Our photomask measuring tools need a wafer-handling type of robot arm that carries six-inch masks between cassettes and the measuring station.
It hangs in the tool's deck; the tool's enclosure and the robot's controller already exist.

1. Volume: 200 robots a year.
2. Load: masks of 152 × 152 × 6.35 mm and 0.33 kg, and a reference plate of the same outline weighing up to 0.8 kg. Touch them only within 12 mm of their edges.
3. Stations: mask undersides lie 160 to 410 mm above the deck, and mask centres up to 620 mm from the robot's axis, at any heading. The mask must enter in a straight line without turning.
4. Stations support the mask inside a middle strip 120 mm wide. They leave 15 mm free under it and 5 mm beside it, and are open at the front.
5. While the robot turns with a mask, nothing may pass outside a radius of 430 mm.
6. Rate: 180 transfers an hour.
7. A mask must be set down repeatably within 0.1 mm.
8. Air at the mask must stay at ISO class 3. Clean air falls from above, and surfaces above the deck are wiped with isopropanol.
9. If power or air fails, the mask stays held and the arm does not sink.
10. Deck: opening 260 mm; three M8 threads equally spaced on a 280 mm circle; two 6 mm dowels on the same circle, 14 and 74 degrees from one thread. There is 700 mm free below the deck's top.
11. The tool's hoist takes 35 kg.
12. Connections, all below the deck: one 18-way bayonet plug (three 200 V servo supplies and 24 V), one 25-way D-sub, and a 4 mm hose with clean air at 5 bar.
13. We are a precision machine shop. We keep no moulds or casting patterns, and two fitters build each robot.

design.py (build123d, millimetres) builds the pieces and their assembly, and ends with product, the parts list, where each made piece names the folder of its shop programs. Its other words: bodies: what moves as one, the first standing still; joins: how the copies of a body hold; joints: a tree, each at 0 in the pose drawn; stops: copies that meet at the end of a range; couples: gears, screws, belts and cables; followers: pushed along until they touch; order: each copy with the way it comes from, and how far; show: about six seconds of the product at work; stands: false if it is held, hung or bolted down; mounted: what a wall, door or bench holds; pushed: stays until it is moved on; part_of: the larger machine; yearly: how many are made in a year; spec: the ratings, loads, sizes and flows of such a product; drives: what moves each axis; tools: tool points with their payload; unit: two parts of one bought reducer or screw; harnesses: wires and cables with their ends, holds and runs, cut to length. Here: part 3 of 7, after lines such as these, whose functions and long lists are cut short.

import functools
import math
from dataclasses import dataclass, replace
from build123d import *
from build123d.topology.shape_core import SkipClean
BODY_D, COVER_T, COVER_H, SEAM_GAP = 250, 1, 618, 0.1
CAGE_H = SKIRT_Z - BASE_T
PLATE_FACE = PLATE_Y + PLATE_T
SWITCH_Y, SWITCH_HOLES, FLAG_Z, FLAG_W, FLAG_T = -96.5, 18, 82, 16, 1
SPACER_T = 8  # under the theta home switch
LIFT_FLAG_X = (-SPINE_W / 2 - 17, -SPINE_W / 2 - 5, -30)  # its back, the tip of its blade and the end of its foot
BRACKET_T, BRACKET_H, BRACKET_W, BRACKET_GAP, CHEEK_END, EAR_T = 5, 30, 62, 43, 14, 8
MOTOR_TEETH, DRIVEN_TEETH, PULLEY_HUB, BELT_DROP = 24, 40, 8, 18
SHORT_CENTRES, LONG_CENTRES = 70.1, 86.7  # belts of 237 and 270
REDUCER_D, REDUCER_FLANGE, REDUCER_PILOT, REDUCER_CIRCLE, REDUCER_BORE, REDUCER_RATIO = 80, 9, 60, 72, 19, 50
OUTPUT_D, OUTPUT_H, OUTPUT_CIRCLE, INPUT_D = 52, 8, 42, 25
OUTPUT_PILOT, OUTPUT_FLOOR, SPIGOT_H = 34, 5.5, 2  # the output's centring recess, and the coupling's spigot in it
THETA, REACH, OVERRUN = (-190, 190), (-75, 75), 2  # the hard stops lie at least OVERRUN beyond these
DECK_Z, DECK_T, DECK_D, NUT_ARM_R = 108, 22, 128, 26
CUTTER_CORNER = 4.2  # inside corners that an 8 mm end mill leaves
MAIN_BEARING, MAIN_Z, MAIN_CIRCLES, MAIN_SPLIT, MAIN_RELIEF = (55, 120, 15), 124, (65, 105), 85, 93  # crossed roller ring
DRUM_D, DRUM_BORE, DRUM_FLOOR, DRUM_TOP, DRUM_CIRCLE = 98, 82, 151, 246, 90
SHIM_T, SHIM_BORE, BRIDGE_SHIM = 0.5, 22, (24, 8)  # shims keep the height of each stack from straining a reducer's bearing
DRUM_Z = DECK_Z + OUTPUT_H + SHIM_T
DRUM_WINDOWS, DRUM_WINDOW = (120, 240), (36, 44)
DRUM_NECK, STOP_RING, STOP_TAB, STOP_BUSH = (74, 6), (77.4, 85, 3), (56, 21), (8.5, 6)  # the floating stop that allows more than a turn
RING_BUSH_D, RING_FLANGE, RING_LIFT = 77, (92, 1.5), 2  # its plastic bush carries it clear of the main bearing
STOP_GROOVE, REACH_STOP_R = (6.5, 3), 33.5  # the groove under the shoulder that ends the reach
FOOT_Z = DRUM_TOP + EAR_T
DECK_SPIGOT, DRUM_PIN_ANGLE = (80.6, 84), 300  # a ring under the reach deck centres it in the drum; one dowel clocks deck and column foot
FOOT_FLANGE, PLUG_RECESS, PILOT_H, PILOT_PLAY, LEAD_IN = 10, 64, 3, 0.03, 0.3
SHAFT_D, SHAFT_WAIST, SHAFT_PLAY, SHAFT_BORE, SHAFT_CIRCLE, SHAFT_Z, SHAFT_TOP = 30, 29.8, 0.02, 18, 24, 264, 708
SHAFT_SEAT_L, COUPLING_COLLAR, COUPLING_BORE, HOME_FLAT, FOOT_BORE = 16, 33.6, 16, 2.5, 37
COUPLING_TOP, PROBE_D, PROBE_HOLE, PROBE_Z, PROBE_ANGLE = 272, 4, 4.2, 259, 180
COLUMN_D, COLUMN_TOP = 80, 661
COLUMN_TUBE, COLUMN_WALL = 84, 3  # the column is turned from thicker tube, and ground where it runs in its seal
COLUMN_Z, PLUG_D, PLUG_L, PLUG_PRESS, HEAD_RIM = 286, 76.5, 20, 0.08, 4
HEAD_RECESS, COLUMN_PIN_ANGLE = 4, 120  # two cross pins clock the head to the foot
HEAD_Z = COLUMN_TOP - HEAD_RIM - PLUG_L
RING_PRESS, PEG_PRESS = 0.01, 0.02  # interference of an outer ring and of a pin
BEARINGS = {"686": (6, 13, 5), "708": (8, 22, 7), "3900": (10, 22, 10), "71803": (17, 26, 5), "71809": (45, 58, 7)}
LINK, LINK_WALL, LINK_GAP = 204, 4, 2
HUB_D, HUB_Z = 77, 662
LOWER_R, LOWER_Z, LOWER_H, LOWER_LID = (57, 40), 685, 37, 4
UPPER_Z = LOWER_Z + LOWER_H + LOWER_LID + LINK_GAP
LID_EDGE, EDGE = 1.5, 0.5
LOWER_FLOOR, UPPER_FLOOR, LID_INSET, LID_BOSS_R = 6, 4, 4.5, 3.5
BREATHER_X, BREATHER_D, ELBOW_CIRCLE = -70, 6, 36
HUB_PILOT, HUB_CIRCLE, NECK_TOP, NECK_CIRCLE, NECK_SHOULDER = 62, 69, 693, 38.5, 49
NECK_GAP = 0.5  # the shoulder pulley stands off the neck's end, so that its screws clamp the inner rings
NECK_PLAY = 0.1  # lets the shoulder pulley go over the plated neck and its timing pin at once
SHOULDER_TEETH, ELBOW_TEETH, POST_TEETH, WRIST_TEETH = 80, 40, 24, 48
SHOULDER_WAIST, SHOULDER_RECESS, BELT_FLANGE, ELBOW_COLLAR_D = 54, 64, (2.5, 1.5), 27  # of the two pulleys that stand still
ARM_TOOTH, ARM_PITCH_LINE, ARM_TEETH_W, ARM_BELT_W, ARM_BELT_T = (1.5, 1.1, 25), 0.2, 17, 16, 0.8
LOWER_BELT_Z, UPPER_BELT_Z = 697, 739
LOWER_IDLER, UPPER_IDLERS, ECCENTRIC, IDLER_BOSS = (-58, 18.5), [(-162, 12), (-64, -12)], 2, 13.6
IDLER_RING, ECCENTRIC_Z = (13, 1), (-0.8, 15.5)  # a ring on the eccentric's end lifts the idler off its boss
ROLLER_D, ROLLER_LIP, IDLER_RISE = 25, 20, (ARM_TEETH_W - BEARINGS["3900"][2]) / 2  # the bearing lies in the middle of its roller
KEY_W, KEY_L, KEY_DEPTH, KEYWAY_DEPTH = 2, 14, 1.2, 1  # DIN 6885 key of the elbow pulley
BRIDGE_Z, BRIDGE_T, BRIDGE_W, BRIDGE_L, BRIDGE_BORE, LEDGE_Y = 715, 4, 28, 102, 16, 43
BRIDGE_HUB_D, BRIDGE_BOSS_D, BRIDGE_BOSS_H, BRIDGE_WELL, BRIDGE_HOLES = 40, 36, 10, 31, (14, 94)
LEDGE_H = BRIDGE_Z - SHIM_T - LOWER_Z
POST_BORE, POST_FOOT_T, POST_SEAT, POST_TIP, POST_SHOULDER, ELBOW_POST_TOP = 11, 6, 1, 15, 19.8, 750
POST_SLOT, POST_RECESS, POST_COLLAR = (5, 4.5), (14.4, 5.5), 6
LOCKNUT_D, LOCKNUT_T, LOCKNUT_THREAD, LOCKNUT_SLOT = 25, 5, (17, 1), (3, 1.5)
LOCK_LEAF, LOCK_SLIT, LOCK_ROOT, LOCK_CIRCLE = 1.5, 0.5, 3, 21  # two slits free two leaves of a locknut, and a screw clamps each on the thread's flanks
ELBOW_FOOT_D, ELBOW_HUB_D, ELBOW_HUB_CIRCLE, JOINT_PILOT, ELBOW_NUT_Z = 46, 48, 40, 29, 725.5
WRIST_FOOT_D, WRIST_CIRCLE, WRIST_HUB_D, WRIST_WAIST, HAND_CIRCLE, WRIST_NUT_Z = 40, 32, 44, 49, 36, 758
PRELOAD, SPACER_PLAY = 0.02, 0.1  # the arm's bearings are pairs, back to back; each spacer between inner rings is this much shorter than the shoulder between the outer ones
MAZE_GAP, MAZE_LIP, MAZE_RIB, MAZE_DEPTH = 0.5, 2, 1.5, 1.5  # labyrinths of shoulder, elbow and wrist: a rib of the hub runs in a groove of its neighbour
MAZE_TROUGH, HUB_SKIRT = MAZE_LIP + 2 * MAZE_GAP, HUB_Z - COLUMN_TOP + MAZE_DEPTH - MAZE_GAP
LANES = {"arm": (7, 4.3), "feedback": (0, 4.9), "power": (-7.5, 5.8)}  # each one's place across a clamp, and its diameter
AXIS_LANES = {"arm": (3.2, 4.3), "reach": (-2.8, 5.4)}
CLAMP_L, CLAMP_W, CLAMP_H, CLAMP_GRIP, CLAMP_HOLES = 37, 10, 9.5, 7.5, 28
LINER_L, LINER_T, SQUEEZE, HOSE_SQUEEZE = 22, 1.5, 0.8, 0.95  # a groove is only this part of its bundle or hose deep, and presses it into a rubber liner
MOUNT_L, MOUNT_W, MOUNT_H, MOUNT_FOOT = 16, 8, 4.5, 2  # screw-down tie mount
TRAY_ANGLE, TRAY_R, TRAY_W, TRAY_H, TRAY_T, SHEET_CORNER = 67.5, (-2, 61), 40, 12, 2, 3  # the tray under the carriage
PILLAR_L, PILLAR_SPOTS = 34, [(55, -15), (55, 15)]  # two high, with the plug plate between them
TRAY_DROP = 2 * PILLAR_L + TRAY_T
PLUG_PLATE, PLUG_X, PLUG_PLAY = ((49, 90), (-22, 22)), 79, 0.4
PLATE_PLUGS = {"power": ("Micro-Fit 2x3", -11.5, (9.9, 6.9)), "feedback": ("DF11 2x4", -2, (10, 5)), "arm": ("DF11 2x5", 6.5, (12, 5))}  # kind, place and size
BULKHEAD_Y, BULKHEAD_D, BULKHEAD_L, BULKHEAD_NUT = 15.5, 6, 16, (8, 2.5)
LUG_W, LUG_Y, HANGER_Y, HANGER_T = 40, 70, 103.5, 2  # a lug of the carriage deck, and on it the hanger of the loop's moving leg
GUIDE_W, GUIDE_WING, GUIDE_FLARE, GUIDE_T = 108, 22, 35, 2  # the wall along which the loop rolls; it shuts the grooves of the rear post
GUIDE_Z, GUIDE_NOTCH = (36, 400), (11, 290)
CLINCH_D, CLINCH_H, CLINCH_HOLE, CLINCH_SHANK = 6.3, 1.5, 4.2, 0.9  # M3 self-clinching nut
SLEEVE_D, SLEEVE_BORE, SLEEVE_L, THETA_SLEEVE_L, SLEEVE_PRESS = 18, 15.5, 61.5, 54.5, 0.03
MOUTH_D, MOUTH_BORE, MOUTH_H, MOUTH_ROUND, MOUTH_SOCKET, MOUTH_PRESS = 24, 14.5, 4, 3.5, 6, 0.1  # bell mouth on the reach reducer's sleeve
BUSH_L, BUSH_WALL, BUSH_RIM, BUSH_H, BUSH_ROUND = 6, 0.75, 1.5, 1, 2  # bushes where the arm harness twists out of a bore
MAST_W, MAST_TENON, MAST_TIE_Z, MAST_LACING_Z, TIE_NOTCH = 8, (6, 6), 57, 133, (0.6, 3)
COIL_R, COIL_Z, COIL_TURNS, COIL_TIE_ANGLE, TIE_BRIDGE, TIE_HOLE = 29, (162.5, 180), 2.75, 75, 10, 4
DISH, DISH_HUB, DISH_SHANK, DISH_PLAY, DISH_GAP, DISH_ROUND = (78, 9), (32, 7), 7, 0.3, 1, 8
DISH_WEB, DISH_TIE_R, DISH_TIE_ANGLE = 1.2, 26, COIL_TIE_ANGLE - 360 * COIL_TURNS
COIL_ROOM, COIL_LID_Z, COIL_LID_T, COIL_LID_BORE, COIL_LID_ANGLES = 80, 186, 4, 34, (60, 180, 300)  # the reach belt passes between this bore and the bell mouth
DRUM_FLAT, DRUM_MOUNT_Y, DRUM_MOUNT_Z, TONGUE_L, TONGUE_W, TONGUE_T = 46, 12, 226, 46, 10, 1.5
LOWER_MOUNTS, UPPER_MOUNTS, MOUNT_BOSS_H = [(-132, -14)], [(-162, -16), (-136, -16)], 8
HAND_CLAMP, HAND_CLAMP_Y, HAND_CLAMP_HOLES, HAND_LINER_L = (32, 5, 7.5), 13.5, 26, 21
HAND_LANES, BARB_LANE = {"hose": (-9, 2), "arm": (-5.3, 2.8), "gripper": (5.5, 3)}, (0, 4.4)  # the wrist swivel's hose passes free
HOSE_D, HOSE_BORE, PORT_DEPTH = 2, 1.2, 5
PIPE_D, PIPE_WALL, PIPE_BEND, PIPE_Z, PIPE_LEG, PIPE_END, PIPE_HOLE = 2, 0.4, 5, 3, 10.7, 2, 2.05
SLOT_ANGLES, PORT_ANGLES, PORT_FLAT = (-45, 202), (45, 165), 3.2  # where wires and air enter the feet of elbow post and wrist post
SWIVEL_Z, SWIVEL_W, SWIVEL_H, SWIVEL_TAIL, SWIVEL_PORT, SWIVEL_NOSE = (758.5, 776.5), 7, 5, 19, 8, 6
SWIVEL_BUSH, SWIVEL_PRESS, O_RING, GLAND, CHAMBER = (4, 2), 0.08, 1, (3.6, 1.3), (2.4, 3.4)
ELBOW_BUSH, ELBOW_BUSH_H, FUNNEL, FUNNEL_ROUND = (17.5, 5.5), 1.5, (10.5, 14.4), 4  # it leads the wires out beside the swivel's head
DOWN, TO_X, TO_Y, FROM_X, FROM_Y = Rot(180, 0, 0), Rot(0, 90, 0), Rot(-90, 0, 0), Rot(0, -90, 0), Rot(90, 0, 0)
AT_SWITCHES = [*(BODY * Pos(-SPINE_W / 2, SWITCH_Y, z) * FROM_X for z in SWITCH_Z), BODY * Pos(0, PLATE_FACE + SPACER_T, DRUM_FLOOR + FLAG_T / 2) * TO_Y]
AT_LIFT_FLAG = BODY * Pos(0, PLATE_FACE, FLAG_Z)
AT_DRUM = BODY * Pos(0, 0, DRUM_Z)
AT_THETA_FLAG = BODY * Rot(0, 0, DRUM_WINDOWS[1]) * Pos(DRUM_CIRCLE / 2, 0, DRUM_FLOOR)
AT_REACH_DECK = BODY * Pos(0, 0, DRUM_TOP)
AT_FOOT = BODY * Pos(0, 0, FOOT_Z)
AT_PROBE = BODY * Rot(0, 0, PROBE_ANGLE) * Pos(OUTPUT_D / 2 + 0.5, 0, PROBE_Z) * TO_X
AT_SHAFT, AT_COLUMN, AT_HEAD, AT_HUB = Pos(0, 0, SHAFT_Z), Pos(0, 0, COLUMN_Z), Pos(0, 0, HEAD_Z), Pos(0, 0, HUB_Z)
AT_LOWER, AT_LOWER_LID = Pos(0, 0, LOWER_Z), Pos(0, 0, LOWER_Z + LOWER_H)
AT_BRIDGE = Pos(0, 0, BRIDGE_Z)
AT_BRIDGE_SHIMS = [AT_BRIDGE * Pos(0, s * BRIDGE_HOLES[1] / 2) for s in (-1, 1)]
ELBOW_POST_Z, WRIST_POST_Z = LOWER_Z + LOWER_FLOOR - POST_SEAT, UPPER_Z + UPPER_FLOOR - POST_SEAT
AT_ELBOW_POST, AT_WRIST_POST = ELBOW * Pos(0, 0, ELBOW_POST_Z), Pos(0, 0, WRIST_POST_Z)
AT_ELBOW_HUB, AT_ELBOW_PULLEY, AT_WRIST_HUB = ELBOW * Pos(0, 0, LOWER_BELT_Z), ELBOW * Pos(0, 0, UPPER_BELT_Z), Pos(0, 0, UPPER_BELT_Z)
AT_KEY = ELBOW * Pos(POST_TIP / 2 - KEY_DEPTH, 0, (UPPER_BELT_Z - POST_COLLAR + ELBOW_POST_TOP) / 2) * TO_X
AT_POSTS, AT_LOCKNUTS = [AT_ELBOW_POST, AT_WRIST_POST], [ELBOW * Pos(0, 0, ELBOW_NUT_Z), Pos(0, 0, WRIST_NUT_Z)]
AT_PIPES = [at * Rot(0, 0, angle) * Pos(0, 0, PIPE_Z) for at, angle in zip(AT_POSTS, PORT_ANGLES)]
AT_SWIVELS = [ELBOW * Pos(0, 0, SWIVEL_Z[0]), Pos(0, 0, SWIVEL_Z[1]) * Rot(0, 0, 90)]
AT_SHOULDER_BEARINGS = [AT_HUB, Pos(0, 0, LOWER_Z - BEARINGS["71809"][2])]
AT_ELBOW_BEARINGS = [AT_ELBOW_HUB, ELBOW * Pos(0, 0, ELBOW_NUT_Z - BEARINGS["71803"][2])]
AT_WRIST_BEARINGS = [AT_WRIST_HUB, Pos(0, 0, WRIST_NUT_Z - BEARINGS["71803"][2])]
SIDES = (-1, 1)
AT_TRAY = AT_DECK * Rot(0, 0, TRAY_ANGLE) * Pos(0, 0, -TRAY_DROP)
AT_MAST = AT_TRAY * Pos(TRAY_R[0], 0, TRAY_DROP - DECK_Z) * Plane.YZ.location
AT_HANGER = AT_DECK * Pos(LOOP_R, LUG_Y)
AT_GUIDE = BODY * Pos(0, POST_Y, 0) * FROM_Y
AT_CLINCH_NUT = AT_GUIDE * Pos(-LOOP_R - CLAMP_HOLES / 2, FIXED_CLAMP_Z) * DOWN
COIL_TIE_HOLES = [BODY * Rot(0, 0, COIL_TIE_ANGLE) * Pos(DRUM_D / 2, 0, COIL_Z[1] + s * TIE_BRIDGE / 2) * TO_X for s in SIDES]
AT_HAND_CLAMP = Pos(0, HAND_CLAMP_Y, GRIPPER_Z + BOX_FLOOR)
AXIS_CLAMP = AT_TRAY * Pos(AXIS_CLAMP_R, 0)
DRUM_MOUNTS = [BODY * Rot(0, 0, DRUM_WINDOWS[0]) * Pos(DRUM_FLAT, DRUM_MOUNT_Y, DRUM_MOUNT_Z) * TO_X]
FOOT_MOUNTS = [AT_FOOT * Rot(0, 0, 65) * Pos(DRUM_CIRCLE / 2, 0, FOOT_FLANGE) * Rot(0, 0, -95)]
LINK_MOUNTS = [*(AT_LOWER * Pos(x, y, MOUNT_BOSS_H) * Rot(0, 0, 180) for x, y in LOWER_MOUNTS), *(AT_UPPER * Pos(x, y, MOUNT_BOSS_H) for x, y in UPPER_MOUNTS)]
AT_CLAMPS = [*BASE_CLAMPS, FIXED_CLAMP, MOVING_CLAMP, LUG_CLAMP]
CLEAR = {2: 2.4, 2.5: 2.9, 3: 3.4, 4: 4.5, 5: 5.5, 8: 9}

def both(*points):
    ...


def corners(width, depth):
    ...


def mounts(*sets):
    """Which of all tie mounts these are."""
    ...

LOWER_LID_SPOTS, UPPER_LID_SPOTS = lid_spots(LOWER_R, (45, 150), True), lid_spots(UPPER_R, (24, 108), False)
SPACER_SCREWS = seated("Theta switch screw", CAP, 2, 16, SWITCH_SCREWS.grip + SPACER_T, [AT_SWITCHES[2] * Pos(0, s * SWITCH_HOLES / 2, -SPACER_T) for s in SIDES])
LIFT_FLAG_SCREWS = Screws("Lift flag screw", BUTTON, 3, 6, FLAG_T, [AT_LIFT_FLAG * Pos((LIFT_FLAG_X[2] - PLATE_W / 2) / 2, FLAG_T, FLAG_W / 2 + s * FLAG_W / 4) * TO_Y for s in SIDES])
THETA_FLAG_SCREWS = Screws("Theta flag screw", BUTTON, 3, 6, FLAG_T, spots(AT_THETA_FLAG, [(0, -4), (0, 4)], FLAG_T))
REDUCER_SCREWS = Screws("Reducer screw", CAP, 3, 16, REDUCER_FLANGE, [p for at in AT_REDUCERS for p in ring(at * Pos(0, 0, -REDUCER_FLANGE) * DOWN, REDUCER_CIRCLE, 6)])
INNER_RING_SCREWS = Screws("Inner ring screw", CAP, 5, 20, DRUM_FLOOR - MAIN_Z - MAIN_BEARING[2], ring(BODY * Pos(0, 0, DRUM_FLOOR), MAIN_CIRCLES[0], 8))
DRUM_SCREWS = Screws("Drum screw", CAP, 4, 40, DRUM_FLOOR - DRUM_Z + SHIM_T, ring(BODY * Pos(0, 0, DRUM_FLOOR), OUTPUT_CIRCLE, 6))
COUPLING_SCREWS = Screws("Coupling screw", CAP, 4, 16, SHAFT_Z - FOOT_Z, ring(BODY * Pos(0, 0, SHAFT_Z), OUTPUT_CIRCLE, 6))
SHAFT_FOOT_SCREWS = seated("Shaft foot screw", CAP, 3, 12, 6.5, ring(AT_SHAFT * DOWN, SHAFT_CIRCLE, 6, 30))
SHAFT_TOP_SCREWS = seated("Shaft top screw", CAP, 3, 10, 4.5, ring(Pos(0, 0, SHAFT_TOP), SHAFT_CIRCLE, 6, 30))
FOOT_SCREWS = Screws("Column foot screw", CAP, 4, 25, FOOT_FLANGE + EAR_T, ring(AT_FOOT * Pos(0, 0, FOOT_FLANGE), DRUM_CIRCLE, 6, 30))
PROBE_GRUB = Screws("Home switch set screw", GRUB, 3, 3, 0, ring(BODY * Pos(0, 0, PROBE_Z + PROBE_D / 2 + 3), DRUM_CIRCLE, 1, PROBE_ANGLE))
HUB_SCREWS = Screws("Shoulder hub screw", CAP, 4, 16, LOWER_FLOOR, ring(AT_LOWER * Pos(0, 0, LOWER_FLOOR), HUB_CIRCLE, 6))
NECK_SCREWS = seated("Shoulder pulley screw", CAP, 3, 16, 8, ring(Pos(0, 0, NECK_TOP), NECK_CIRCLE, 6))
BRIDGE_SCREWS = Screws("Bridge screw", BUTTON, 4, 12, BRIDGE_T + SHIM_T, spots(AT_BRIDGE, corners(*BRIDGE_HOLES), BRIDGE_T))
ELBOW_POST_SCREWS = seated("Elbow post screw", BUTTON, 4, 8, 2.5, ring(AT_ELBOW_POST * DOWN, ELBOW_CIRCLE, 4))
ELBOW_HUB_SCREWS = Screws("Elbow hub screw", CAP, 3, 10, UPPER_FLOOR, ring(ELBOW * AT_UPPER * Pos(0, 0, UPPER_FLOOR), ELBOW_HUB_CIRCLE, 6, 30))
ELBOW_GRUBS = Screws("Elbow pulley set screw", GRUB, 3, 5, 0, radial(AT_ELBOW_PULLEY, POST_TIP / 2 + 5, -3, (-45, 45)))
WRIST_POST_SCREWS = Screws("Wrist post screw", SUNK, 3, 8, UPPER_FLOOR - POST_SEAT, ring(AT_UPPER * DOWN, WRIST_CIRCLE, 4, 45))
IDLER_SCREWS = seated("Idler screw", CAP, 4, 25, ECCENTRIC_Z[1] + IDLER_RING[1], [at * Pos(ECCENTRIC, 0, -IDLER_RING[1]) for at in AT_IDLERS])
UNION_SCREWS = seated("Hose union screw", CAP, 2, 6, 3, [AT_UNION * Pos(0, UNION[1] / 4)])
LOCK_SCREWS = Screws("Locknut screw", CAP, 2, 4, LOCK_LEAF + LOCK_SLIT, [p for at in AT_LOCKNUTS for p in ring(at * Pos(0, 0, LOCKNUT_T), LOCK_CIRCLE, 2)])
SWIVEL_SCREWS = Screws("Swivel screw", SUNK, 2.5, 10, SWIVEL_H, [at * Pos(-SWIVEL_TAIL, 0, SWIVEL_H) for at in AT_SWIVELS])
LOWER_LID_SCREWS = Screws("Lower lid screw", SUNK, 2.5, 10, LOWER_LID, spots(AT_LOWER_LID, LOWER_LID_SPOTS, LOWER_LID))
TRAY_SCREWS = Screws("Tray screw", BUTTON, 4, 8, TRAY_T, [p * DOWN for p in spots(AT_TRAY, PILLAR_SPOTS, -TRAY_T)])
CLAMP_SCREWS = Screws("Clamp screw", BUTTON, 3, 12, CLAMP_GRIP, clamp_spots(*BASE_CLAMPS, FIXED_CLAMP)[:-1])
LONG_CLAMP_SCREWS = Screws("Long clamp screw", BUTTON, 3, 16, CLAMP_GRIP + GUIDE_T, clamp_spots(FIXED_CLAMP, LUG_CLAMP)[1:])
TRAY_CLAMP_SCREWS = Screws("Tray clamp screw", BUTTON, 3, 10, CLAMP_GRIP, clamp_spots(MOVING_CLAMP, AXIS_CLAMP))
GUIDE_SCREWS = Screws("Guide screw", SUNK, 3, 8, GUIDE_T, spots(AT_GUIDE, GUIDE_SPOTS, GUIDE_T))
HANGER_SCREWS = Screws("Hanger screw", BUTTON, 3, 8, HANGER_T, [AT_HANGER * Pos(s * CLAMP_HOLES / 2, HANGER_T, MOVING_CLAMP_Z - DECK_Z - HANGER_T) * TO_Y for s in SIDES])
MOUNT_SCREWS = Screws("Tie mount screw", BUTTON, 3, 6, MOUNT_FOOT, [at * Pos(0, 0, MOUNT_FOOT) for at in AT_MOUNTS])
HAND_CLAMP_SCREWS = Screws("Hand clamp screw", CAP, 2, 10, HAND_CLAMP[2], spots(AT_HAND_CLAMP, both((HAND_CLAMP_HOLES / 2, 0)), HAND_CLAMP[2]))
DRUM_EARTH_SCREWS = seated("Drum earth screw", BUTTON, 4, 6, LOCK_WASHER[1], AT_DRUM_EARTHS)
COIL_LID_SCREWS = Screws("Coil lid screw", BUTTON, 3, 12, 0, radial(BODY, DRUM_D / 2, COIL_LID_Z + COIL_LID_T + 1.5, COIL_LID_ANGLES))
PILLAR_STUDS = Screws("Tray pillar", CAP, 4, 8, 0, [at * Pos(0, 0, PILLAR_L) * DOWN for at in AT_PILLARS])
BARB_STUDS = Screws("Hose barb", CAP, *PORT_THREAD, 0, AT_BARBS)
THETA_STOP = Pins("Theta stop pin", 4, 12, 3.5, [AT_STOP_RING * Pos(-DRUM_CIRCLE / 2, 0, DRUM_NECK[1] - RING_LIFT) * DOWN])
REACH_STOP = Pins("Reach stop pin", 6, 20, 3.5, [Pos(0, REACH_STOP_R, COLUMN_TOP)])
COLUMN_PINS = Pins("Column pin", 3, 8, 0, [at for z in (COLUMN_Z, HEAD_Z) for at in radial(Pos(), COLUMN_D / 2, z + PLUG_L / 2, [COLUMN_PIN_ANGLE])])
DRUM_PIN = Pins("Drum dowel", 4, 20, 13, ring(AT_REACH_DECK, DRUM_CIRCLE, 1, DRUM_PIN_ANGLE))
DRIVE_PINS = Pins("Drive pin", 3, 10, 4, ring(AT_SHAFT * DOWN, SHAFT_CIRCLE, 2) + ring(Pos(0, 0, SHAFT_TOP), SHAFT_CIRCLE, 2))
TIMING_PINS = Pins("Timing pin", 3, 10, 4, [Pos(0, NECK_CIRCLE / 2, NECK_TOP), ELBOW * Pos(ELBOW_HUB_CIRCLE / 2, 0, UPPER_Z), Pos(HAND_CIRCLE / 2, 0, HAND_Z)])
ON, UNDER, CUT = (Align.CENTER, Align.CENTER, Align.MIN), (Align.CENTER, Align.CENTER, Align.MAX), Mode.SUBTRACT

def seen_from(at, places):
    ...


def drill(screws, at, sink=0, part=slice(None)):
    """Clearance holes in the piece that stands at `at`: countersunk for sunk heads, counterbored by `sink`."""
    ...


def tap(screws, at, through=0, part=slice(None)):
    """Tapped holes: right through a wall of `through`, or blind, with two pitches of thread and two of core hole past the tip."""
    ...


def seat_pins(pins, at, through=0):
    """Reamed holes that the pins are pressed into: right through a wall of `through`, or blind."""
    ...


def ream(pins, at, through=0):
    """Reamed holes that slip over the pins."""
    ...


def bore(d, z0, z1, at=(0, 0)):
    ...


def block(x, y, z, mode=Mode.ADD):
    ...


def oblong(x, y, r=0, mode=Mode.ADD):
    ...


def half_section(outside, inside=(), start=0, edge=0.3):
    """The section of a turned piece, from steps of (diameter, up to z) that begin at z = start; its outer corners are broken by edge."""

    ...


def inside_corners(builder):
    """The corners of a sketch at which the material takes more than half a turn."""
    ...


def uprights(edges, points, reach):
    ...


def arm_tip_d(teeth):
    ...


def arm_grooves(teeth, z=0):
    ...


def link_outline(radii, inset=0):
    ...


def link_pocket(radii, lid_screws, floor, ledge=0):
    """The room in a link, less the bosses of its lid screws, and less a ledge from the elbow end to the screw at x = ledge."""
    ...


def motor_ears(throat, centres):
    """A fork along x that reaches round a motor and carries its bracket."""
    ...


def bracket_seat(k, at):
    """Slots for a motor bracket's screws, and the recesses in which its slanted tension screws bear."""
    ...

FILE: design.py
def make_lift_flag():
    (back, tip, foot), blade = LIFT_FLAG_X, SWITCH_Y - PLATE_FACE
    with BuildPart() as p:
        with BuildSketch():
            oblong((back, 0), (blade - FLAG_T / 2, FLAG_T), 2 * FLAG_T)
            oblong((back + FLAG_T, 10), (blade + FLAG_T / 2, 0), FLAG_T, mode=CUT)
            oblong((tip, 10), (2 * blade, blade / 2), mode=CUT)
            oblong((foot, 10), (blade / 2, 10), mode=CUT)
        extrude(amount=FLAG_W)
        drill(LIFT_FLAG_SCREWS, AT_LIFT_FLAG)
    return p.part


def make_switch_spacer():
    with BuildPart() as p:
        Box(8, SWITCH_HOLES + 6, SPACER_T, align=UNDER)
        drill(SPACER_SCREWS, AT_SWITCHES[2])
    return p.part


def make_theta_flag():
    with BuildPart() as p:
        with BuildSketch():
            oblong((-5, 5), (-FLAG_W / 2 - 1, FLAG_W / 2 + 1), 2)
            oblong((0, -PLATE_FACE - SPACER_T - DRUM_CIRCLE / 2 - 5), (-3, 3), 1)
        extrude(amount=FLAG_T)
        drill(THETA_FLAG_SCREWS, AT_THETA_FLAG)
    return p.part


def make_theta_drum():
    seat, floor, top = MAIN_Z + MAIN_BEARING[2] - DRUM_Z, DRUM_FLOOR - DRUM_Z, DRUM_TOP - DRUM_Z
    wide, high = DRUM_WINDOW
    with BuildPart() as p:
        revolve(half_section([(MAIN_BEARING[0], seat), (DRUM_NECK[0], seat + DRUM_NECK[1]), (DRUM_D, top)],
                             [(REDUCER_BORE, floor), (COIL_ROOM, COIL_LID_Z - DRUM_Z), (DRUM_BORE, top - SPIGOT_H - EDGE), (DECK_SPIGOT[1], top)], edge=0.5), Axis.Z)
        with BuildSketch(*[Plane.YZ.rotated((0, 0, a)) for a in DRUM_WINDOWS]):  # harness windows
            oblong((-wide / 2, wide / 2), (floor, floor + high), 6)
        extrude(amount=DRUM_D, mode=CUT)
        with BuildSketch(Plane.YZ):  # way for the reach belt
            oblong((-wide / 2, wide / 2), (top - BRACKET_H - BELT_DROP - 8, top + 10), 6)
        extrude(amount=DRUM_D, mode=CUT)
        with Locations(*seen_from(AT_DRUM, COIL_TIE_HOLES)):  # the coil's outer end is tied between these
            Cylinder(TIE_HOLE / 2, DRUM_D - DRUM_BORE, align=UNDER, mode=CUT)
        with Locations(Rot(0, 0, DRUM_WINDOWS[0])):  # seat of a tie mount and of two earth lugs
            block((DRUM_FLAT, DRUM_D), (-wide / 2, wide / 2), (floor + high / 2, top), CUT)
        tap(MOUNT_SCREWS, AT_DRUM, through=10, part=mounts(DRUM_MOUNTS))
        tap(DRUM_EARTH_SCREWS, AT_DRUM, through=10)
        tap(COIL_LID_SCREWS, AT_DRUM, through=10)
        drill(INNER_RING_SCREWS, AT_DRUM)
        drill(DRUM_SCREWS, AT_DRUM)
        tap(FOOT_SCREWS, AT_DRUM)
        tap(THETA_FLAG_SCREWS, AT_DRUM, through=floor - seat)
        seat_pins(THETA_STOP, AT_DRUM)
        seat_pins(DRUM_PIN, AT_DRUM)
    return p.part


def make_drum_shim():
    """Fills the gap to the reducer's output once the drum sits on the main bearing."""
    with BuildPart() as p:
        Cylinder(OUTPUT_D / 2, SHIM_T, align=UNDER)
        Hole(SHIM_BORE / 2)
        drill(DRUM_SCREWS, AT_DRUM)
    return p.part


def make_stop_ring():
    """It rides on the drum until its tab meets one of two raised screw heads; the drum turns on until its pin meets the tab."""
    (inner, outer, thick), (reach, wide) = STOP_RING, STOP_TAB
    with BuildPart() as p:
        with BuildSketch():
            Circle(outer / 2)
            oblong((0, reach), (-wide / 2, wide / 2), 2)
            Circle(inner / 2, mode=CUT)
        extrude(amount=thick)
    return p.part


def make_stop_ring_bush():
    top = DRUM_NECK[1] - RING_LIFT
    with BuildPart() as p:
        revolve(half_section([(RING_FLANGE[0], 0), (RING_BUSH_D, top)], [(DRUM_NECK[0] - 2 * MOUTH_PRESS, top)], start=-RING_FLANGE[1], edge=0.2), Axis.Z)
    return p.part


def make_reach_deck():
    with BuildPart() as p:
        with BuildSketch() as plan:
            Circle(DRUM_D / 2)
            add(motor_ears(DRUM_D / 2 + 0.2, SHORT_CENTRES))
            fillet(inside_corners(plan), 4.5)
        extrude(amount=EAR_T)
        with BuildSketch():
            Circle((DECK_SPIGOT[1] - PILOT_PLAY) / 2)
            Circle(DECK_SPIGOT[0] / 2, mode=CUT)
        extrude(amount=-SPIGOT_H)
        chamfer(p.edges().group_by(Axis.Z)[0], LEAD_IN)
        Hole(REDUCER_PILOT / 2)
        ream(DRUM_PIN, AT_REACH_DECK)
        bracket_seat(2, AT_REACH_DECK)
        drill(FOOT_SCREWS, AT_REACH_DECK)
        tap(REDUCER_SCREWS, AT_REACH_DECK, through=EAR_T, part=slice(6, 12))
    return p.part


def make_shaft_coupling():
    seat, top = SHAFT_Z - FOOT_Z, COUPLING_TOP - FOOT_Z
    with BuildPart() as p:
        revolve(half_section([(OUTPUT_PILOT - SHAFT_PLAY, 0), (OUTPUT_D, seat), (COUPLING_COLLAR, top)], [(COUPLING_BORE, seat), (SHAFT_D + SHAFT_PLAY, top)], start=-SPIGOT_H), Axis.Z)
        with Locations(Rot(0, 0, PROBE_ANGLE + 30)):  # flat that the reach home switch sees
            block((OUTPUT_D / 2 - HOME_FLAT, OUTPUT_D), (-OUTPUT_D, OUTPUT_D), (0, seat), CUT)
        drill(COUPLING_SCREWS, AT_FOOT)
        drill(SHAFT_FOOT_SCREWS, AT_FOOT, sink=seat)
        ream(DRIVE_PINS, AT_FOOT, through=seat + SPIGOT_H)
    return p.part


def make_inner_shaft():
    top = SHAFT_TOP - SHAFT_Z
    with BuildPart() as p:
        revolve(half_section([(SHAFT_D, SHAFT_SEAT_L), (SHAFT_WAIST, top)], [(SHAFT_BORE, top)]), Axis.Z)
        tap(SHAFT_FOOT_SCREWS, AT_SHAFT)
        tap(SHAFT_TOP_SCREWS, AT_SHAFT)
        seat_pins(DRIVE_PINS, AT_SHAFT)
    return p.part


def make_column_foot():
    room, shoulder, plug = COUPLING_TOP - FOOT_Z, COLUMN_Z - FOOT_Z, PLUG_D + PLUG_PRESS
    with BuildPart() as p:
        revolve(half_section([(REDUCER_PILOT - PILOT_PLAY, 0), (DRUM_D, FOOT_FLANGE), (COLUMN_D, shoulder), (plug, shoulder + PLUG_L)],
                             [(OUTPUT_D + 3, room), (FOOT_BORE, shoulder), (PLUG_RECESS, shoulder + PLUG_L)], start=-PILOT_H, edge=0.5), Axis.Z)
        drill(FOOT_SCREWS, AT_FOOT)
        with Locations(AT_FOOT.inverse() * AT_PROBE):
            Cylinder(PROBE_HOLE / 2, 25, align=ON, mode=CUT)
        tap(PROBE_GRUB, AT_FOOT, through=4.5)
        tap(MOUNT_SCREWS, AT_FOOT, part=mounts(FOOT_MOUNTS))
        seat_pins(COLUMN_PINS, AT_FOOT)
        ream(DRUM_PIN, AT_FOOT)
    return p.part


def make_column():
    top = COLUMN_TOP - HEAD_RIM - COLUMN_Z
    with BuildPart() as p:
        revolve(half_section([(COLUMN_D, top)], [(PLUG_D, PLUG_L + 1), (COLUMN_D - 2 * COLUMN_WALL, top - PLUG_L - 1), (PLUG_D, top)], edge=0.2), Axis.Z)
        seat_pins(COLUMN_PINS, AT_COLUMN)
    return p.part


def make_column_head():
    top, plug = NECK_TOP - HEAD_Z, PLUG_D + PLUG_PRESS
    with BuildPart() as p:
        revolve(half_section([(plug, PLUG_L), (COLUMN_D, PLUG_L + HEAD_RIM), (NECK_SHOULDER, HUB_Z - HEAD_Z), (BEARINGS["71809"][0], top)], [(PLUG_RECESS, HEAD_RECESS), (SHAFT_D + 2, top)]), Axis.Z)
        maze_groove(NECK_SHOULDER, (HUB_D - NECK_SHOULDER) / 2 + MAZE_GAP, PLUG_L + HEAD_RIM - MAZE_DEPTH)  # takes the hub's rib, and grease that leaves the bearings
        tap(NECK_SCREWS, AT_HEAD)
        for pins in (REACH_STOP, TIMING_PINS, COLUMN_PINS):
            seat_pins(pins, AT_HEAD)
    return p.part


# ---- Harness guides
def make_loop_guide():
    """A smooth wall whose wings keep the loop off the perforated covers."""
    tip = Vector(GUIDE_W / 2, 0) + Vector(GUIDE_WING, 0).rotate(Axis.Z, GUIDE_FLARE)
    with BuildPart() as p:
        with BuildSketch(Plane.XZ.offset(-GUIDE_Z[1])):
            with BuildLine():
                FilletPolyline((-tip.X, tip.Y), *both((GUIDE_W / 2, 0)), tip, radius=2 * GUIDE_T)
                offset(amount=GUIDE_T, side=Side.LEFT)
            make_face()
        extrude(amount=GUIDE_Z[1] - GUIDE_Z[0])
        with BuildSketch():  # here the bundles leave the post
            oblong((-GUIDE_W, GUIDE_NOTCH[0]), (GUIDE_NOTCH[1], CAGE_H), 2 * SHEET_CORNER)
        extrude(amount=GUIDE_WING, mode=CUT)
        drill(GUIDE_SCREWS, AT_GUIDE)
        drill(LONG_CLAMP_SCREWS, AT_GUIDE)
        with Locations(AT_GUIDE.inverse() * AT_CLINCH_NUT):
            Hole(CLINCH_HOLE / 2)
    return p.part


def make_loop_hanger():
    half, reach = LUG_W / 2, HANGER_Y - LUG_Y
    with BuildPart() as p:
        with BuildSketch():
            oblong((-half - HANGER_T, LUG_W), (0, reach + HANGER_T), 2 * HANGER_T)
            oblong((-half, LUG_W), (HANGER_T, reach), HANGER_T, mode=CUT)
            oblong((half, LUG_W), (0, 2 * reach), mode=CUT)
        extrude(amount=DECK_T)
        drill(HANGER_SCREWS, AT_HANGER)
        drill(LONG_CLAMP_SCREWS, AT_HANGER)
        tap(TRAY_CLAMP_SCREWS, AT_HANGER, through=HANGER_T)
    return p.part


def mast_outline():
    shoulder, (wide, long) = DRUM_FLOOR - DISH_SHANK, MAST_TENON
    with BuildSketch() as mast:
        oblong((-MAST_W / 2, MAST_W / 2), (DECK_Z - TRAY_DROP + TRAY_H / 2, shoulder))
        oblong((-wide / 2, wide / 2), (shoulder - long, shoulder + long), 1.5)
        with Locations((0, MAST_TIE_Z)), GridLocations(MAST_W, 0, 2, 1):  # notches keep the ties in their place
            Rectangle(2 * TIE_NOTCH[0], TIE_NOTCH[1], mode=CUT)
    return mast.sketch


def make_cable_tray():
    """Its upturned end holds the bundles along the axis, and goes on as a mast through the theta reducer."""
    mast = mast_outline()
    with BuildPart() as p:
        with BuildSketch(Plane.XZ):
            oblong((TRAY_R[0] - TRAY_T, BODY_D), (-TRAY_T, BODY_D), 2 * TRAY_T)
            oblong((TRAY_R[0], 2 * BODY_D), (0, 2 * BODY_D), TRAY_T, mode=CUT)
            oblong((-BODY_D, TRAY_R[1]), (-BODY_D, TRAY_H), mode=Mode.INTERSECT)
        extrude(amount=TRAY_W / 2, both=True)
        fillet(p.edges().filter_by(Axis.Z).group_by(Axis.X)[-1] + p.edges().filter_by(Axis.X).group_by(Axis.Z)[-1], SHEET_CORNER)
        with BuildSketch(Plane(AT_TRAY.inverse() * AT_MAST)):
            add(mast)
        extrude(amount=-TRAY_T)
        drill(TRAY_SCREWS, AT_TRAY)
        tap(TRAY_CLAMP_SCREWS, AT_TRAY, through=TRAY_T)
    return p.part

def make_plug_plate():
    with BuildPart() as p:
        with BuildSketch():
            oblong(*PLUG_PLATE, SHEET_CORNER)
            for _, y, (long, wide) in PLATE_PLUGS.values():  # the panel housings latch into these
                with Locations((PLUG_X, y)):
                    Rectangle(long + PLUG_PLAY, wide + PLUG_PLAY, mode=CUT)
            with Locations((PLUG_X, BULKHEAD_Y)):
                Circle((BULKHEAD_D + PLUG_PLAY) / 2, mode=CUT)
            with Locations(*PILLAR_SPOTS):
                Circle(CLEAR[PILLAR_STUDS.d] / 2, mode=CUT)
        extrude(amount=TRAY_T)
    return p.part


def lane_groove(d):
    """The width of a bundle's round-topped groove, and the height of its crown over the seat."""
    return round(d), round(LINER_T + (HOSE_SQUEEZE if d == HOSE_D else SQUEEZE) * d, 1)


def clamp_section(plane, liner, lanes):
    """The room for a liner, and the grooves over it."""
    with BuildSketch(plane) as room:
        oblong((-liner / 2, liner / 2), (0, LINER_T))
        for across, d in lanes:
            wide, crown = lane_groove(d)
            with Locations((across, 0)):
                SlotOverall(2 * crown, wide, rotation=90)
    return room.sketch


def grooved_clamp(lanes, screws, at):
    with BuildPart() as p:
        with BuildSketch():
            RectangleRounded(CLAMP_W, CLAMP_L, 2)
        extrude(amount=CLAMP_H)
        extrude(clamp_section(Plane.YZ, LINER_L, lanes.values()), CLAMP_W, both=True, mode=CUT)
        drill(screws, at, sink=CLAMP_H - CLAMP_GRIP)
    return p.part


def make_cable_clamp():
    return grooved_clamp(LANES, CLAMP_SCREWS, AT_CLAMPS[0])


def make_axis_clamp():
    return grooved_clamp(AXIS_LANES, TRAY_CLAMP_SCREWS, AXIS_CLAMP)


def make_hand_clamp():
    long, wide, high = HAND_CLAMP
    with BuildPart() as p:
        with BuildSketch():
            RectangleRounded(long, wide, 1)
        extrude(amount=high)
        extrude(clamp_section(Plane.XZ, HAND_LINER_L, [*HAND_LANES.values(), BARB_LANE]), wide, both=True, mode=CUT)
        drill(HAND_CLAMP_SCREWS, AT_HAND_CLAMP)
    return p.part


def liner(*size):
    with BuildPart() as p:
        with BuildSketch():
            RectangleRounded(*size, 1)
        extrude(amount=LINER_T)
    return p.part


def make_clamp_liner():
    return liner(CLAMP_W, LINER_L)


def make_hand_liner():
    return liner(HAND_LINER_L, HAND_CLAMP[1])


def reducer_sleeve(long):
    """Pressed into a reducer's output, it keeps the harness off the fast input shaft."""
    with BuildPart() as p:
        revolve(half_section([(SLEEVE_D, 0), (REDUCER_BORE + SLEEVE_PRESS, OUTPUT_FLOOR)], [(SLEEVE_BORE, OUTPUT_FLOOR)], start=OUTPUT_FLOOR - long, edge=0.4), Axis.Z)
    return p.part


def make_theta_sleeve():
    return reducer_sleeve(THETA_SLEEVE_L)


def make_harness_sleeve():
    return reducer_sleeve(SLEEVE_L)


def make_bell_mouth():
    """The harness turns into a sleeve over its rounded bore."""
    with BuildPart() as p:
        revolve(half_section([(MOUTH_D, MOUTH_SOCKET)], [(MOUTH_BORE, 0), (SLEEVE_D - MOUTH_PRESS, MOUTH_SOCKET)], start=-MOUTH_H, edge=0), Axis.Z)
        rims = p.edges().filter_by(GeomType.CIRCLE).group_by(Axis.Z)
        chamfer([*rims[-1], rims[0].sort_by(SortBy.RADIUS)[-1]], EDGE)
        fillet(p.edges().filter_by(GeomType.CIRCLE).group_by(Axis.Z)[0].sort_by(SortBy.RADIUS)[0], MOUTH_ROUND)
    return p.part


def harness_bush(hole, rim):
    with BuildPart() as p:
        revolve(half_section([(hole + MOUTH_PRESS, 0), (rim, BUSH_H)], [(hole - 2 * BUSH_WALL, BUSH_H)], start=-BUSH_L, edge=0), Axis.Z)
        chamfer(p.edges().group_by(Axis.Z)[0].sort_by(SortBy.RADIUS)[-1], BUSH_WALL / 3)
        fillet(p.edges().group_by(Axis.Z)[-1].sort_by(SortBy.RADIUS)[0], BUSH_ROUND)
    return p.part


def make_bridge_bush():
    return harness_bush(BRIDGE_BORE, BRIDGE_BORE + 2 * BUSH_RIM)


def make_post_bush():
    return harness_bush(POST_BORE, POST_BORE + 2 * BUSH_RIM)


def make_elbow_bush():
    """A funnel whose rim is also the elbow pulley's upper flange."""
    seat, long = ELBOW_BUSH
    with BuildPart() as p:
        revolve(half_section([(seat + MOUTH_PRESS, 0), (ELBOW_COLLAR_D, ELBOW_BUSH_H)], start=-long, edge=0), Axis.Z)
        chamfer(p.edges().group_by(Axis.Z)[0], LEAD_IN)
        with Locations((0, 0, -long)):
            Cone(FUNNEL[0] / 2, FUNNEL[1] / 2, long + ELBOW_BUSH_H, align=ON, mode=CUT)
        fillet(p.edges().group_by(Axis.Z)[-1].sort_by(SortBy.RADIUS)[0], FUNNEL_ROUND)
    return p.part


def pipe_height(k):
    return SWIVEL_Z[k] + PIPE_END - AT_PIPES[k].position.Z


def air_pipe(k):
    with BuildPart() as p:
        with BuildLine(Plane.XZ):
            FilletPolyline((PIPE_LEG, 0), (0, 0), (0, pipe_height(k)), radius=PIPE_BEND)
        with BuildSketch(Plane.YZ.offset(PIPE_LEG)):
            Circle(PIPE_D / 2)
            Circle(PIPE_D / 2 - PIPE_WALL, mode=CUT)
        sweep()
    return p.part


def make_elbow_pipe():
    return air_pipe(0)


def make_wrist_pipe():
    return air_pipe(1)


def make_swivel_head():
    """The bush in its nose guides the pipe, and shuts the O-ring in."""
    half, (bush, nose) = SWIVEL_W / 2, SWIVEL_BUSH
    with BuildPart() as p:
        with BuildSketch():
            oblong((-SWIVEL_TAIL, SWIVEL_PORT), (-half, half))
            with Locations((-SWIVEL_TAIL, 0)):
                Circle(half)
        extrude(amount=SWIVEL_H)
        Cylinder(SWIVEL_NOSE / 2, nose, align=UNDER)
        for d, top in ((bush - SWIVEL_PRESS, 0), GLAND, CHAMBER):
            bore(d, -nose, top)
        with Locations(Pos(0, 0, SWIVEL_H / 2) * TO_X):
            Cylinder(HOSE_BORE / 2, SWIVEL_PORT, align=ON, mode=CUT)
        tap(BARB_STUDS, AT_SWIVELS[0])
        drill(SWIVEL_SCREWS, AT_SWIVELS[0])
    return p.part


def make_coil_dish():
    """A smooth floor over the drum's screw heads, on which the reach axis's cables wind and unwind."""
    with BuildPart() as p:
        revolve(half_section([(REDUCER_BORE - DISH_PLAY, DISH_GAP), DISH_HUB, DISH], [(0, 0), (SLEEVE_BORE, DISH[1])], start=-DISH_SHANK, edge=0), Axis.Z)
        chamfer(p.edges().group_by(Axis.Z)[0], EDGE)
        fillet(p.edges().group_by(Axis.Z)[-1].sort_by(SortBy.RADIUS)[0], DISH_ROUND)
        with BuildSketch() as openings:  # the way for the bundles, and the mortise for the mast
            Circle(SLEEVE_BORE / 2 - LEAD_IN)
            oblong((TRAY_R[0] + DISH_WEB, SLEEVE_BORE), (-SLEEVE_BORE, SLEEVE_BORE), mode=Mode.INTERSECT)
            fillet(openings.vertices().group_by(Axis.X)[0], 2)
            with Locations((TRAY_R[0] - TRAY_T / 2, 0)):
                SlotCenterToCenter(MAST_TENON[0], TRAY_T - MOUTH_PRESS, rotation=90)
        extrude(amount=-DISH_SHANK, mode=CUT)
        with PolarLocations(DISH_TIE_R, 1, DISH_TIE_ANGLE - TRAY_ANGLE), GridLocations(TIE_BRIDGE, 0, 2, 1):  # the coil's inner end is tied between these
            Hole(TIE_HOLE / 2)
    return p.part


def make_coil_lid():
    """Keeps the coil from the reach belt. It lies on a ledge of the drum, under the ends of three screws."""
    with BuildPart() as p:
        revolve(half_section([(DRUM_BORE - DISH_PLAY, COIL_LID_T)], [(COIL_LID_BORE, COIL_LID_T)], edge=0.2), Axis.Z)
    return p.part


def mount_bosses(at, places):
    with BuildSketch(*[Plane(place) for place in seen_from(at, places)]) as seats:
        oblong((-MOUNT_W / 2, MOUNT_L - MOUNT_W / 2), (-MOUNT_W / 2, MOUNT_W / 2), 2)
    extrude(seats.sketch, -MOUNT_BOSS_H)


# ---- Arm
def make_shoulder_hub():
    _, outer, wide = BEARINGS["71809"]
    seat, swing = LOWER_Z - HUB_Z, REACH[1] + OVERRUN - math.degrees((STOP_GROOVE[0] - REACH_STOP.d) / 2 / REACH_STOP_R)
    with BuildPart() as p:
        revolve(half_section([(HUB_D, seat), (HUB_PILOT - PILOT_PLAY, seat + PILOT_H)],
                             [(HUB_D - 2 * MAZE_RIB, 0), (outer - RING_PRESS, wide), (outer - 4, seat - wide), (outer - RING_PRESS, seat + PILOT_H)], start=-HUB_SKIRT), Axis.Z)
        with BuildSketch():  # its ends meet the stop pin
            SlotArc(CenterArc((0, 0), REACH_STOP_R, 90 - swing, 2 * swing), STOP_GROOVE[0])
        extrude(amount=STOP_GROOVE[1], mode=CUT)
        tap(HUB_SCREWS, AT_HUB)
    return p.part


def bearing_spacer(size, outside, pair):
    """Stands between the inner rings of a pair of bearings; its origin is that of the lower one."""
    inner, _, wide = BEARINGS[size]
    top = (pair[1].position - pair[0].position).Z - PRELOAD
    with BuildPart() as p:
        revolve(half_section([(outside, top)], [(inner + SPACER_PLAY, top)], start=wide, edge=0.2), Axis.Z)
    return p.part


def make_shoulder_spacer():
    return bearing_spacer("71809", NECK_SHOULDER, AT_SHOULDER_BEARINGS)


def make_elbow_spacer():
    return bearing_spacer("71803", POST_SHOULDER, AT_ELBOW_BEARINGS)


def make_wrist_spacer():
    return bearing_spacer("71803", POST_SHOULDER, AT_WRIST_BEARINGS)


def maze_flange(waist, hub, lid):
    """The steps of a hub's outside from its waist up to its rib, for a lid whose underside is at this height."""
    return [(waist, lid - MAZE_GAP - MAZE_LIP), (hub + 2 * (MAZE_TROUGH + MAZE_RIB), lid - MAZE_GAP + MAZE_DEPTH)]


def maze_groove(inner, wide, z, at=(0, 0)):
    with BuildSketch(Plane.XY.offset(z)) as groove, Locations(at):
        Circle(inner / 2 + wide)
        Circle(inner / 2, mode=CUT)
    extrude(groove.sketch, MAZE_DEPTH, mode=CUT)


def maze_lid(hub, thick, at=(0, 0)):
    bore(hub + 2 * MAZE_GAP, 0, thick, at)
    maze_groove(hub + 2 * (MAZE_GAP + MAZE_LIP), MAZE_RIB + 2 * MAZE_GAP, 0, at)


def make_shoulder_pulley():
    teeth, neck = LOWER_BELT_Z - LOWER_Z, NECK_TOP - LOWER_Z
    top, tips = teeth + ARM_TEETH_W, arm_tip_d(SHOULDER_TEETH)
    with BuildPart() as p:
        revolve(half_section([(NECK_SHOULDER, 1), (SHOULDER_WAIST, teeth - BELT_FLANGE[1]), (tips + 2 * BELT_FLANGE[0], teeth), (tips, top)],
                             [(BEARINGS["71809"][0] + NECK_PLAY, neck + NECK_GAP), (SHAFT_D + 2, neck + NECK_SCREWS.grip), (SHOULDER_RECESS, top)]), Axis.Z)
        extrude(arm_grooves(SHOULDER_TEETH, teeth), ARM_TEETH_W, mode=CUT)
        drill(NECK_SCREWS, AT_LOWER)
        ream(TIMING_PINS, AT_LOWER, through=NECK_SCREWS.grip)
    return p.part


def make_lower_link():
    with BuildPart() as p:
        extrude(link_outline(LOWER_R), LOWER_H)
        chamfer(p.edges().group_by(Axis.Z)[0], EDGE)
        extrude(link_pocket(LOWER_R, LOWER_LID_SPOTS, LEDGE_H), LOWER_H, mode=CUT)
        with BuildSketch(Plane.XY.offset(LOWER_FLOOR)):  # leaves two ledges for the drive bridge
            add(link_pocket(LOWER_R, LOWER_LID_SPOTS, 0))
            for s in SIDES:
                oblong((-BRIDGE_W / 2, BRIDGE_W / 2), (s * LEDGE_Y, s * 2 * LEDGE_Y), 2, mode=CUT)
        extrude(amount=LOWER_H, mode=CUT)
        fillet(uprights(p.edges(), corners(BRIDGE_W, BRIDGE_L), 2), CUTTER_CORNER)
        with Locations(LOWER_IDLER):
            Cylinder(IDLER_BOSS / 2, LOWER_BELT_Z + IDLER_RISE - IDLER_RING[1] - LOWER_Z, align=ON)
        mount_bosses(AT_LOWER, LINK_MOUNTS[:1])
        bore(HUB_PILOT, 0, LOWER_FLOOR)
        bore(ELBOW_FOOT_D, LOWER_FLOOR - POST_SEAT, LOWER_FLOOR, (-LINK, 0))
        bore(BREATHER_D, 0, LOWER_FLOOR, (BREATHER_X, 0))
        drill(HUB_SCREWS, AT_LOWER)
        drill(ELBOW_POST_SCREWS, AT_LOWER, sink=2.5)
        tap(BRIDGE_SCREWS, AT_LOWER)
        tap(IDLER_SCREWS, AT_LOWER, part=slice(1))
        tap(LOWER_LID_SCREWS, AT_LOWER)
        tap(UNION_SCREWS, AT_LOWER)
        tap(MOUNT_SCREWS, AT_LOWER, part=mounts(LINK_MOUNTS[:1]))
    return p.part


def make_lower_lid():
    with BuildPart() as p:
        extrude(link_outline(LOWER_R), LOWER_LID)
        fillet(p.edges().group_by(Axis.Z)[-1], LID_EDGE)
        maze_lid(ELBOW_HUB_D, LOWER_LID, (-LINK, 0))
        drill(LOWER_LID_SCREWS, AT_LOWER_LID)
    return p.part


def make_drive_bridge():
    with BuildPart() as p:
        with BuildSketch() as plan:
            RectangleRounded(BRIDGE_W, BRIDGE_L, 4)
            Circle(BRIDGE_HUB_D / 2)
            fillet(inside_corners(plan), 6)
            Circle(BRIDGE_WELL / 2, mode=CUT)  # the harness lies in this well and channel, under the lid
            oblong((-TONGUE_L, 0), (-TONGUE_W / 2, TONGUE_W / 2), mode=CUT)
        extrude(amount=BRIDGE_T)
        with BuildSketch() as tongue:  # the harness is tied to its waist
            oblong((-TONGUE_L - TONGUE_W / 2, 0), (-TONGUE_W / 2, TONGUE_W / 2), 2)
            Circle(BRIDGE_HUB_D / 2)
            fillet(inside_corners(tongue), 4.5)
            with Locations(*[(-TONGUE_L, s * (TONGUE_W / 2 + CUTTER_CORNER - TIE_NOTCH[0])) for s in SIDES]):
                Circle(CUTTER_CORNER, mode=CUT)
        extrude(amount=TONGUE_T)
        Cylinder(BRIDGE_BOSS_D / 2, BRIDGE_BOSS_H, align=UNDER)
        bore(SHAFT_WAIST + SHAFT_PLAY, -BRIDGE_BOSS_H, SHAFT_TOP - BRIDGE_Z)
        Hole(BRIDGE_BORE / 2)
        drill(SHAFT_TOP_SCREWS, AT_BRIDGE, sink=BRIDGE_BOSS_H)
        drill(BRIDGE_SCREWS, AT_BRIDGE)
        ream(DRIVE_PINS, AT_BRIDGE)
    return p.part


def make_bridge_shim():
    """Fills the gap to a ledge of the lower link once the bridge sits on the inner shaft."""
    with BuildPart() as p:
        with BuildSketch():
            RectangleRounded(*BRIDGE_SHIM, 2)
        extrude(amount=-SHIM_T)
        drill(BRIDGE_SCREWS, AT_BRIDGE_SHIMS[0], part=slice(2))
    return p.part


def joint_post(k, foot, steps, screws):
    """A hollow post. Its foot has a slot for the wires, a recess for the bush over which they turn, and a gallery from a hose barb to the air pipe."""
    with BuildPart() as p:
        revolve(half_section([(foot - 0.04, POST_FOOT_T), *steps], [POST_RECESS, (POST_BORE, steps[-1][1])]), Axis.Z)
        with Locations(Rot(0, 0, SLOT_ANGLES[k])):
            block((0, foot), (-POST_SLOT[0] / 2, POST_SLOT[0] / 2), (0, POST_SLOT[1]), CUT)
        with Locations(Rot(0, 0, PORT_ANGLES[k])):
            block((foot / 2 - PORT_FLAT, foot), (-foot, foot), (0, POST_FOOT_T), CUT)
            with Locations(Pos(0, 0, PIPE_Z) * TO_X):
                Cylinder(PIPE_HOLE / 2, foot, align=ON, mode=CUT)
        tap(BARB_STUDS, AT_POSTS[k], part=slice(k, k + 1))
        tap(screws, AT_POSTS[k], through=POST_FOOT_T)
    return p.part


def make_elbow_post():
    steps = [(POST_SHOULDER, LOWER_BELT_Z), (BEARINGS["71803"][0], UPPER_BELT_Z - POST_COLLAR), (POST_TIP - 0.02, ELBOW_POST_TOP)]
    with BuildPart() as p:
        add(joint_post(0, ELBOW_FOOT_D, [(d, z - ELBOW_POST_Z) for d, z in steps], ELBOW_POST_SCREWS))
        with BuildSketch(Plane(AT_ELBOW_POST.inverse() * AT_KEY)):
            SlotOverall(KEY_L, KEY_W)
        extrude(amount=KEY_W, mode=CUT)
    return p.part


def make_wrist_post():
    steps = [(POST_SHOULDER, UPPER_BELT_Z), (BEARINGS["71803"][0], WRIST_NUT_Z + LOCKNUT_T)]
    return joint_post(1, WRIST_FOOT_D, [(d, z - WRIST_POST_Z) for d, z in steps], WRIST_POST_SCREWS)


def make_arm_locknut():
    """Locked at any angle: two screws draw its two threaded leaves down on the flanks of the post's thread."""
    leaf = LOCKNUT_T - LOCK_LEAF
    with BuildPart() as p:
        revolve(half_section([(POST_SHOULDER, 1), (LOCKNUT_D, LOCKNUT_T)], [(BEARINGS["71803"][0], LOCKNUT_T)]), Axis.Z)
        with Locations((0, 0, LOCKNUT_T)), PolarLocations(LOCK_CIRCLE / 2, 2, 90):  # slots for a pin socket
            Box(8, *LOCKNUT_SLOT, align=UNDER, mode=CUT)
        for s in SIDES:
            block((s * LOCK_ROOT, s * LOCKNUT_D), (-LOCKNUT_D, LOCKNUT_D), (leaf - LOCK_SLIT, leaf), CUT)
            bore(CLEAR[LOCK_SCREWS.d], leaf, LOCKNUT_T, (s * LOCK_CIRCLE / 2, 0))
        tap(LOCK_SCREWS, AT_LOCKNUTS[0], through=LOCKNUT_T)
    return p.part


def make_elbow_hub():
    _, outer, wide = BEARINGS["71803"]
    seat, lid = UPPER_Z - LOWER_BELT_Z, LOWER_Z + LOWER_H - LOWER_BELT_Z
    with BuildPart() as p:
        revolve(half_section([(arm_tip_d(ELBOW_TEETH), ARM_TEETH_W), *maze_flange(ELBOW_HUB_D, ELBOW_HUB_D, lid), (ELBOW_HUB_D, seat), (JOINT_PILOT - PILOT_PLAY, seat + PILOT_H)],
                             [(outer - RING_PRESS, wide), (outer - 3, ELBOW_NUT_Z - wide - LOWER_BELT_Z), (outer - RING_PRESS, seat + PILOT_H)]), Axis.Z)
        extrude(arm_grooves(ELBOW_TEETH), ARM_TEETH_W, mode=CUT)
        maze_groove(ELBOW_HUB_D, MAZE_TROUGH, lid - MAZE_GAP)
        tap(ELBOW_HUB_SCREWS, AT_ELBOW_HUB)
        seat_pins(TIMING_PINS, AT_ELBOW_HUB)
    return p.part


def make_elbow_pulley():
    with BuildPart() as p:
        revolve(half_section([(ELBOW_COLLAR_D, 0), (arm_tip_d(POST_TEETH), ARM_TEETH_W)], [(POST_TIP, ELBOW_POST_TOP - UPPER_BELT_Z), (ELBOW_BUSH[0], ARM_TEETH_W)], start=-POST_COLLAR), Axis.Z)
        extrude(arm_grooves(POST_TEETH), ARM_TEETH_W, mode=CUT)
        block((0, POST_TIP / 2 + KEYWAY_DEPTH), (-KEY_W / 2, KEY_W / 2), (-POST_COLLAR, ARM_TEETH_W), CUT)
        tap(ELBOW_GRUBS, AT_ELBOW_PULLEY, through=6)
    return p.part
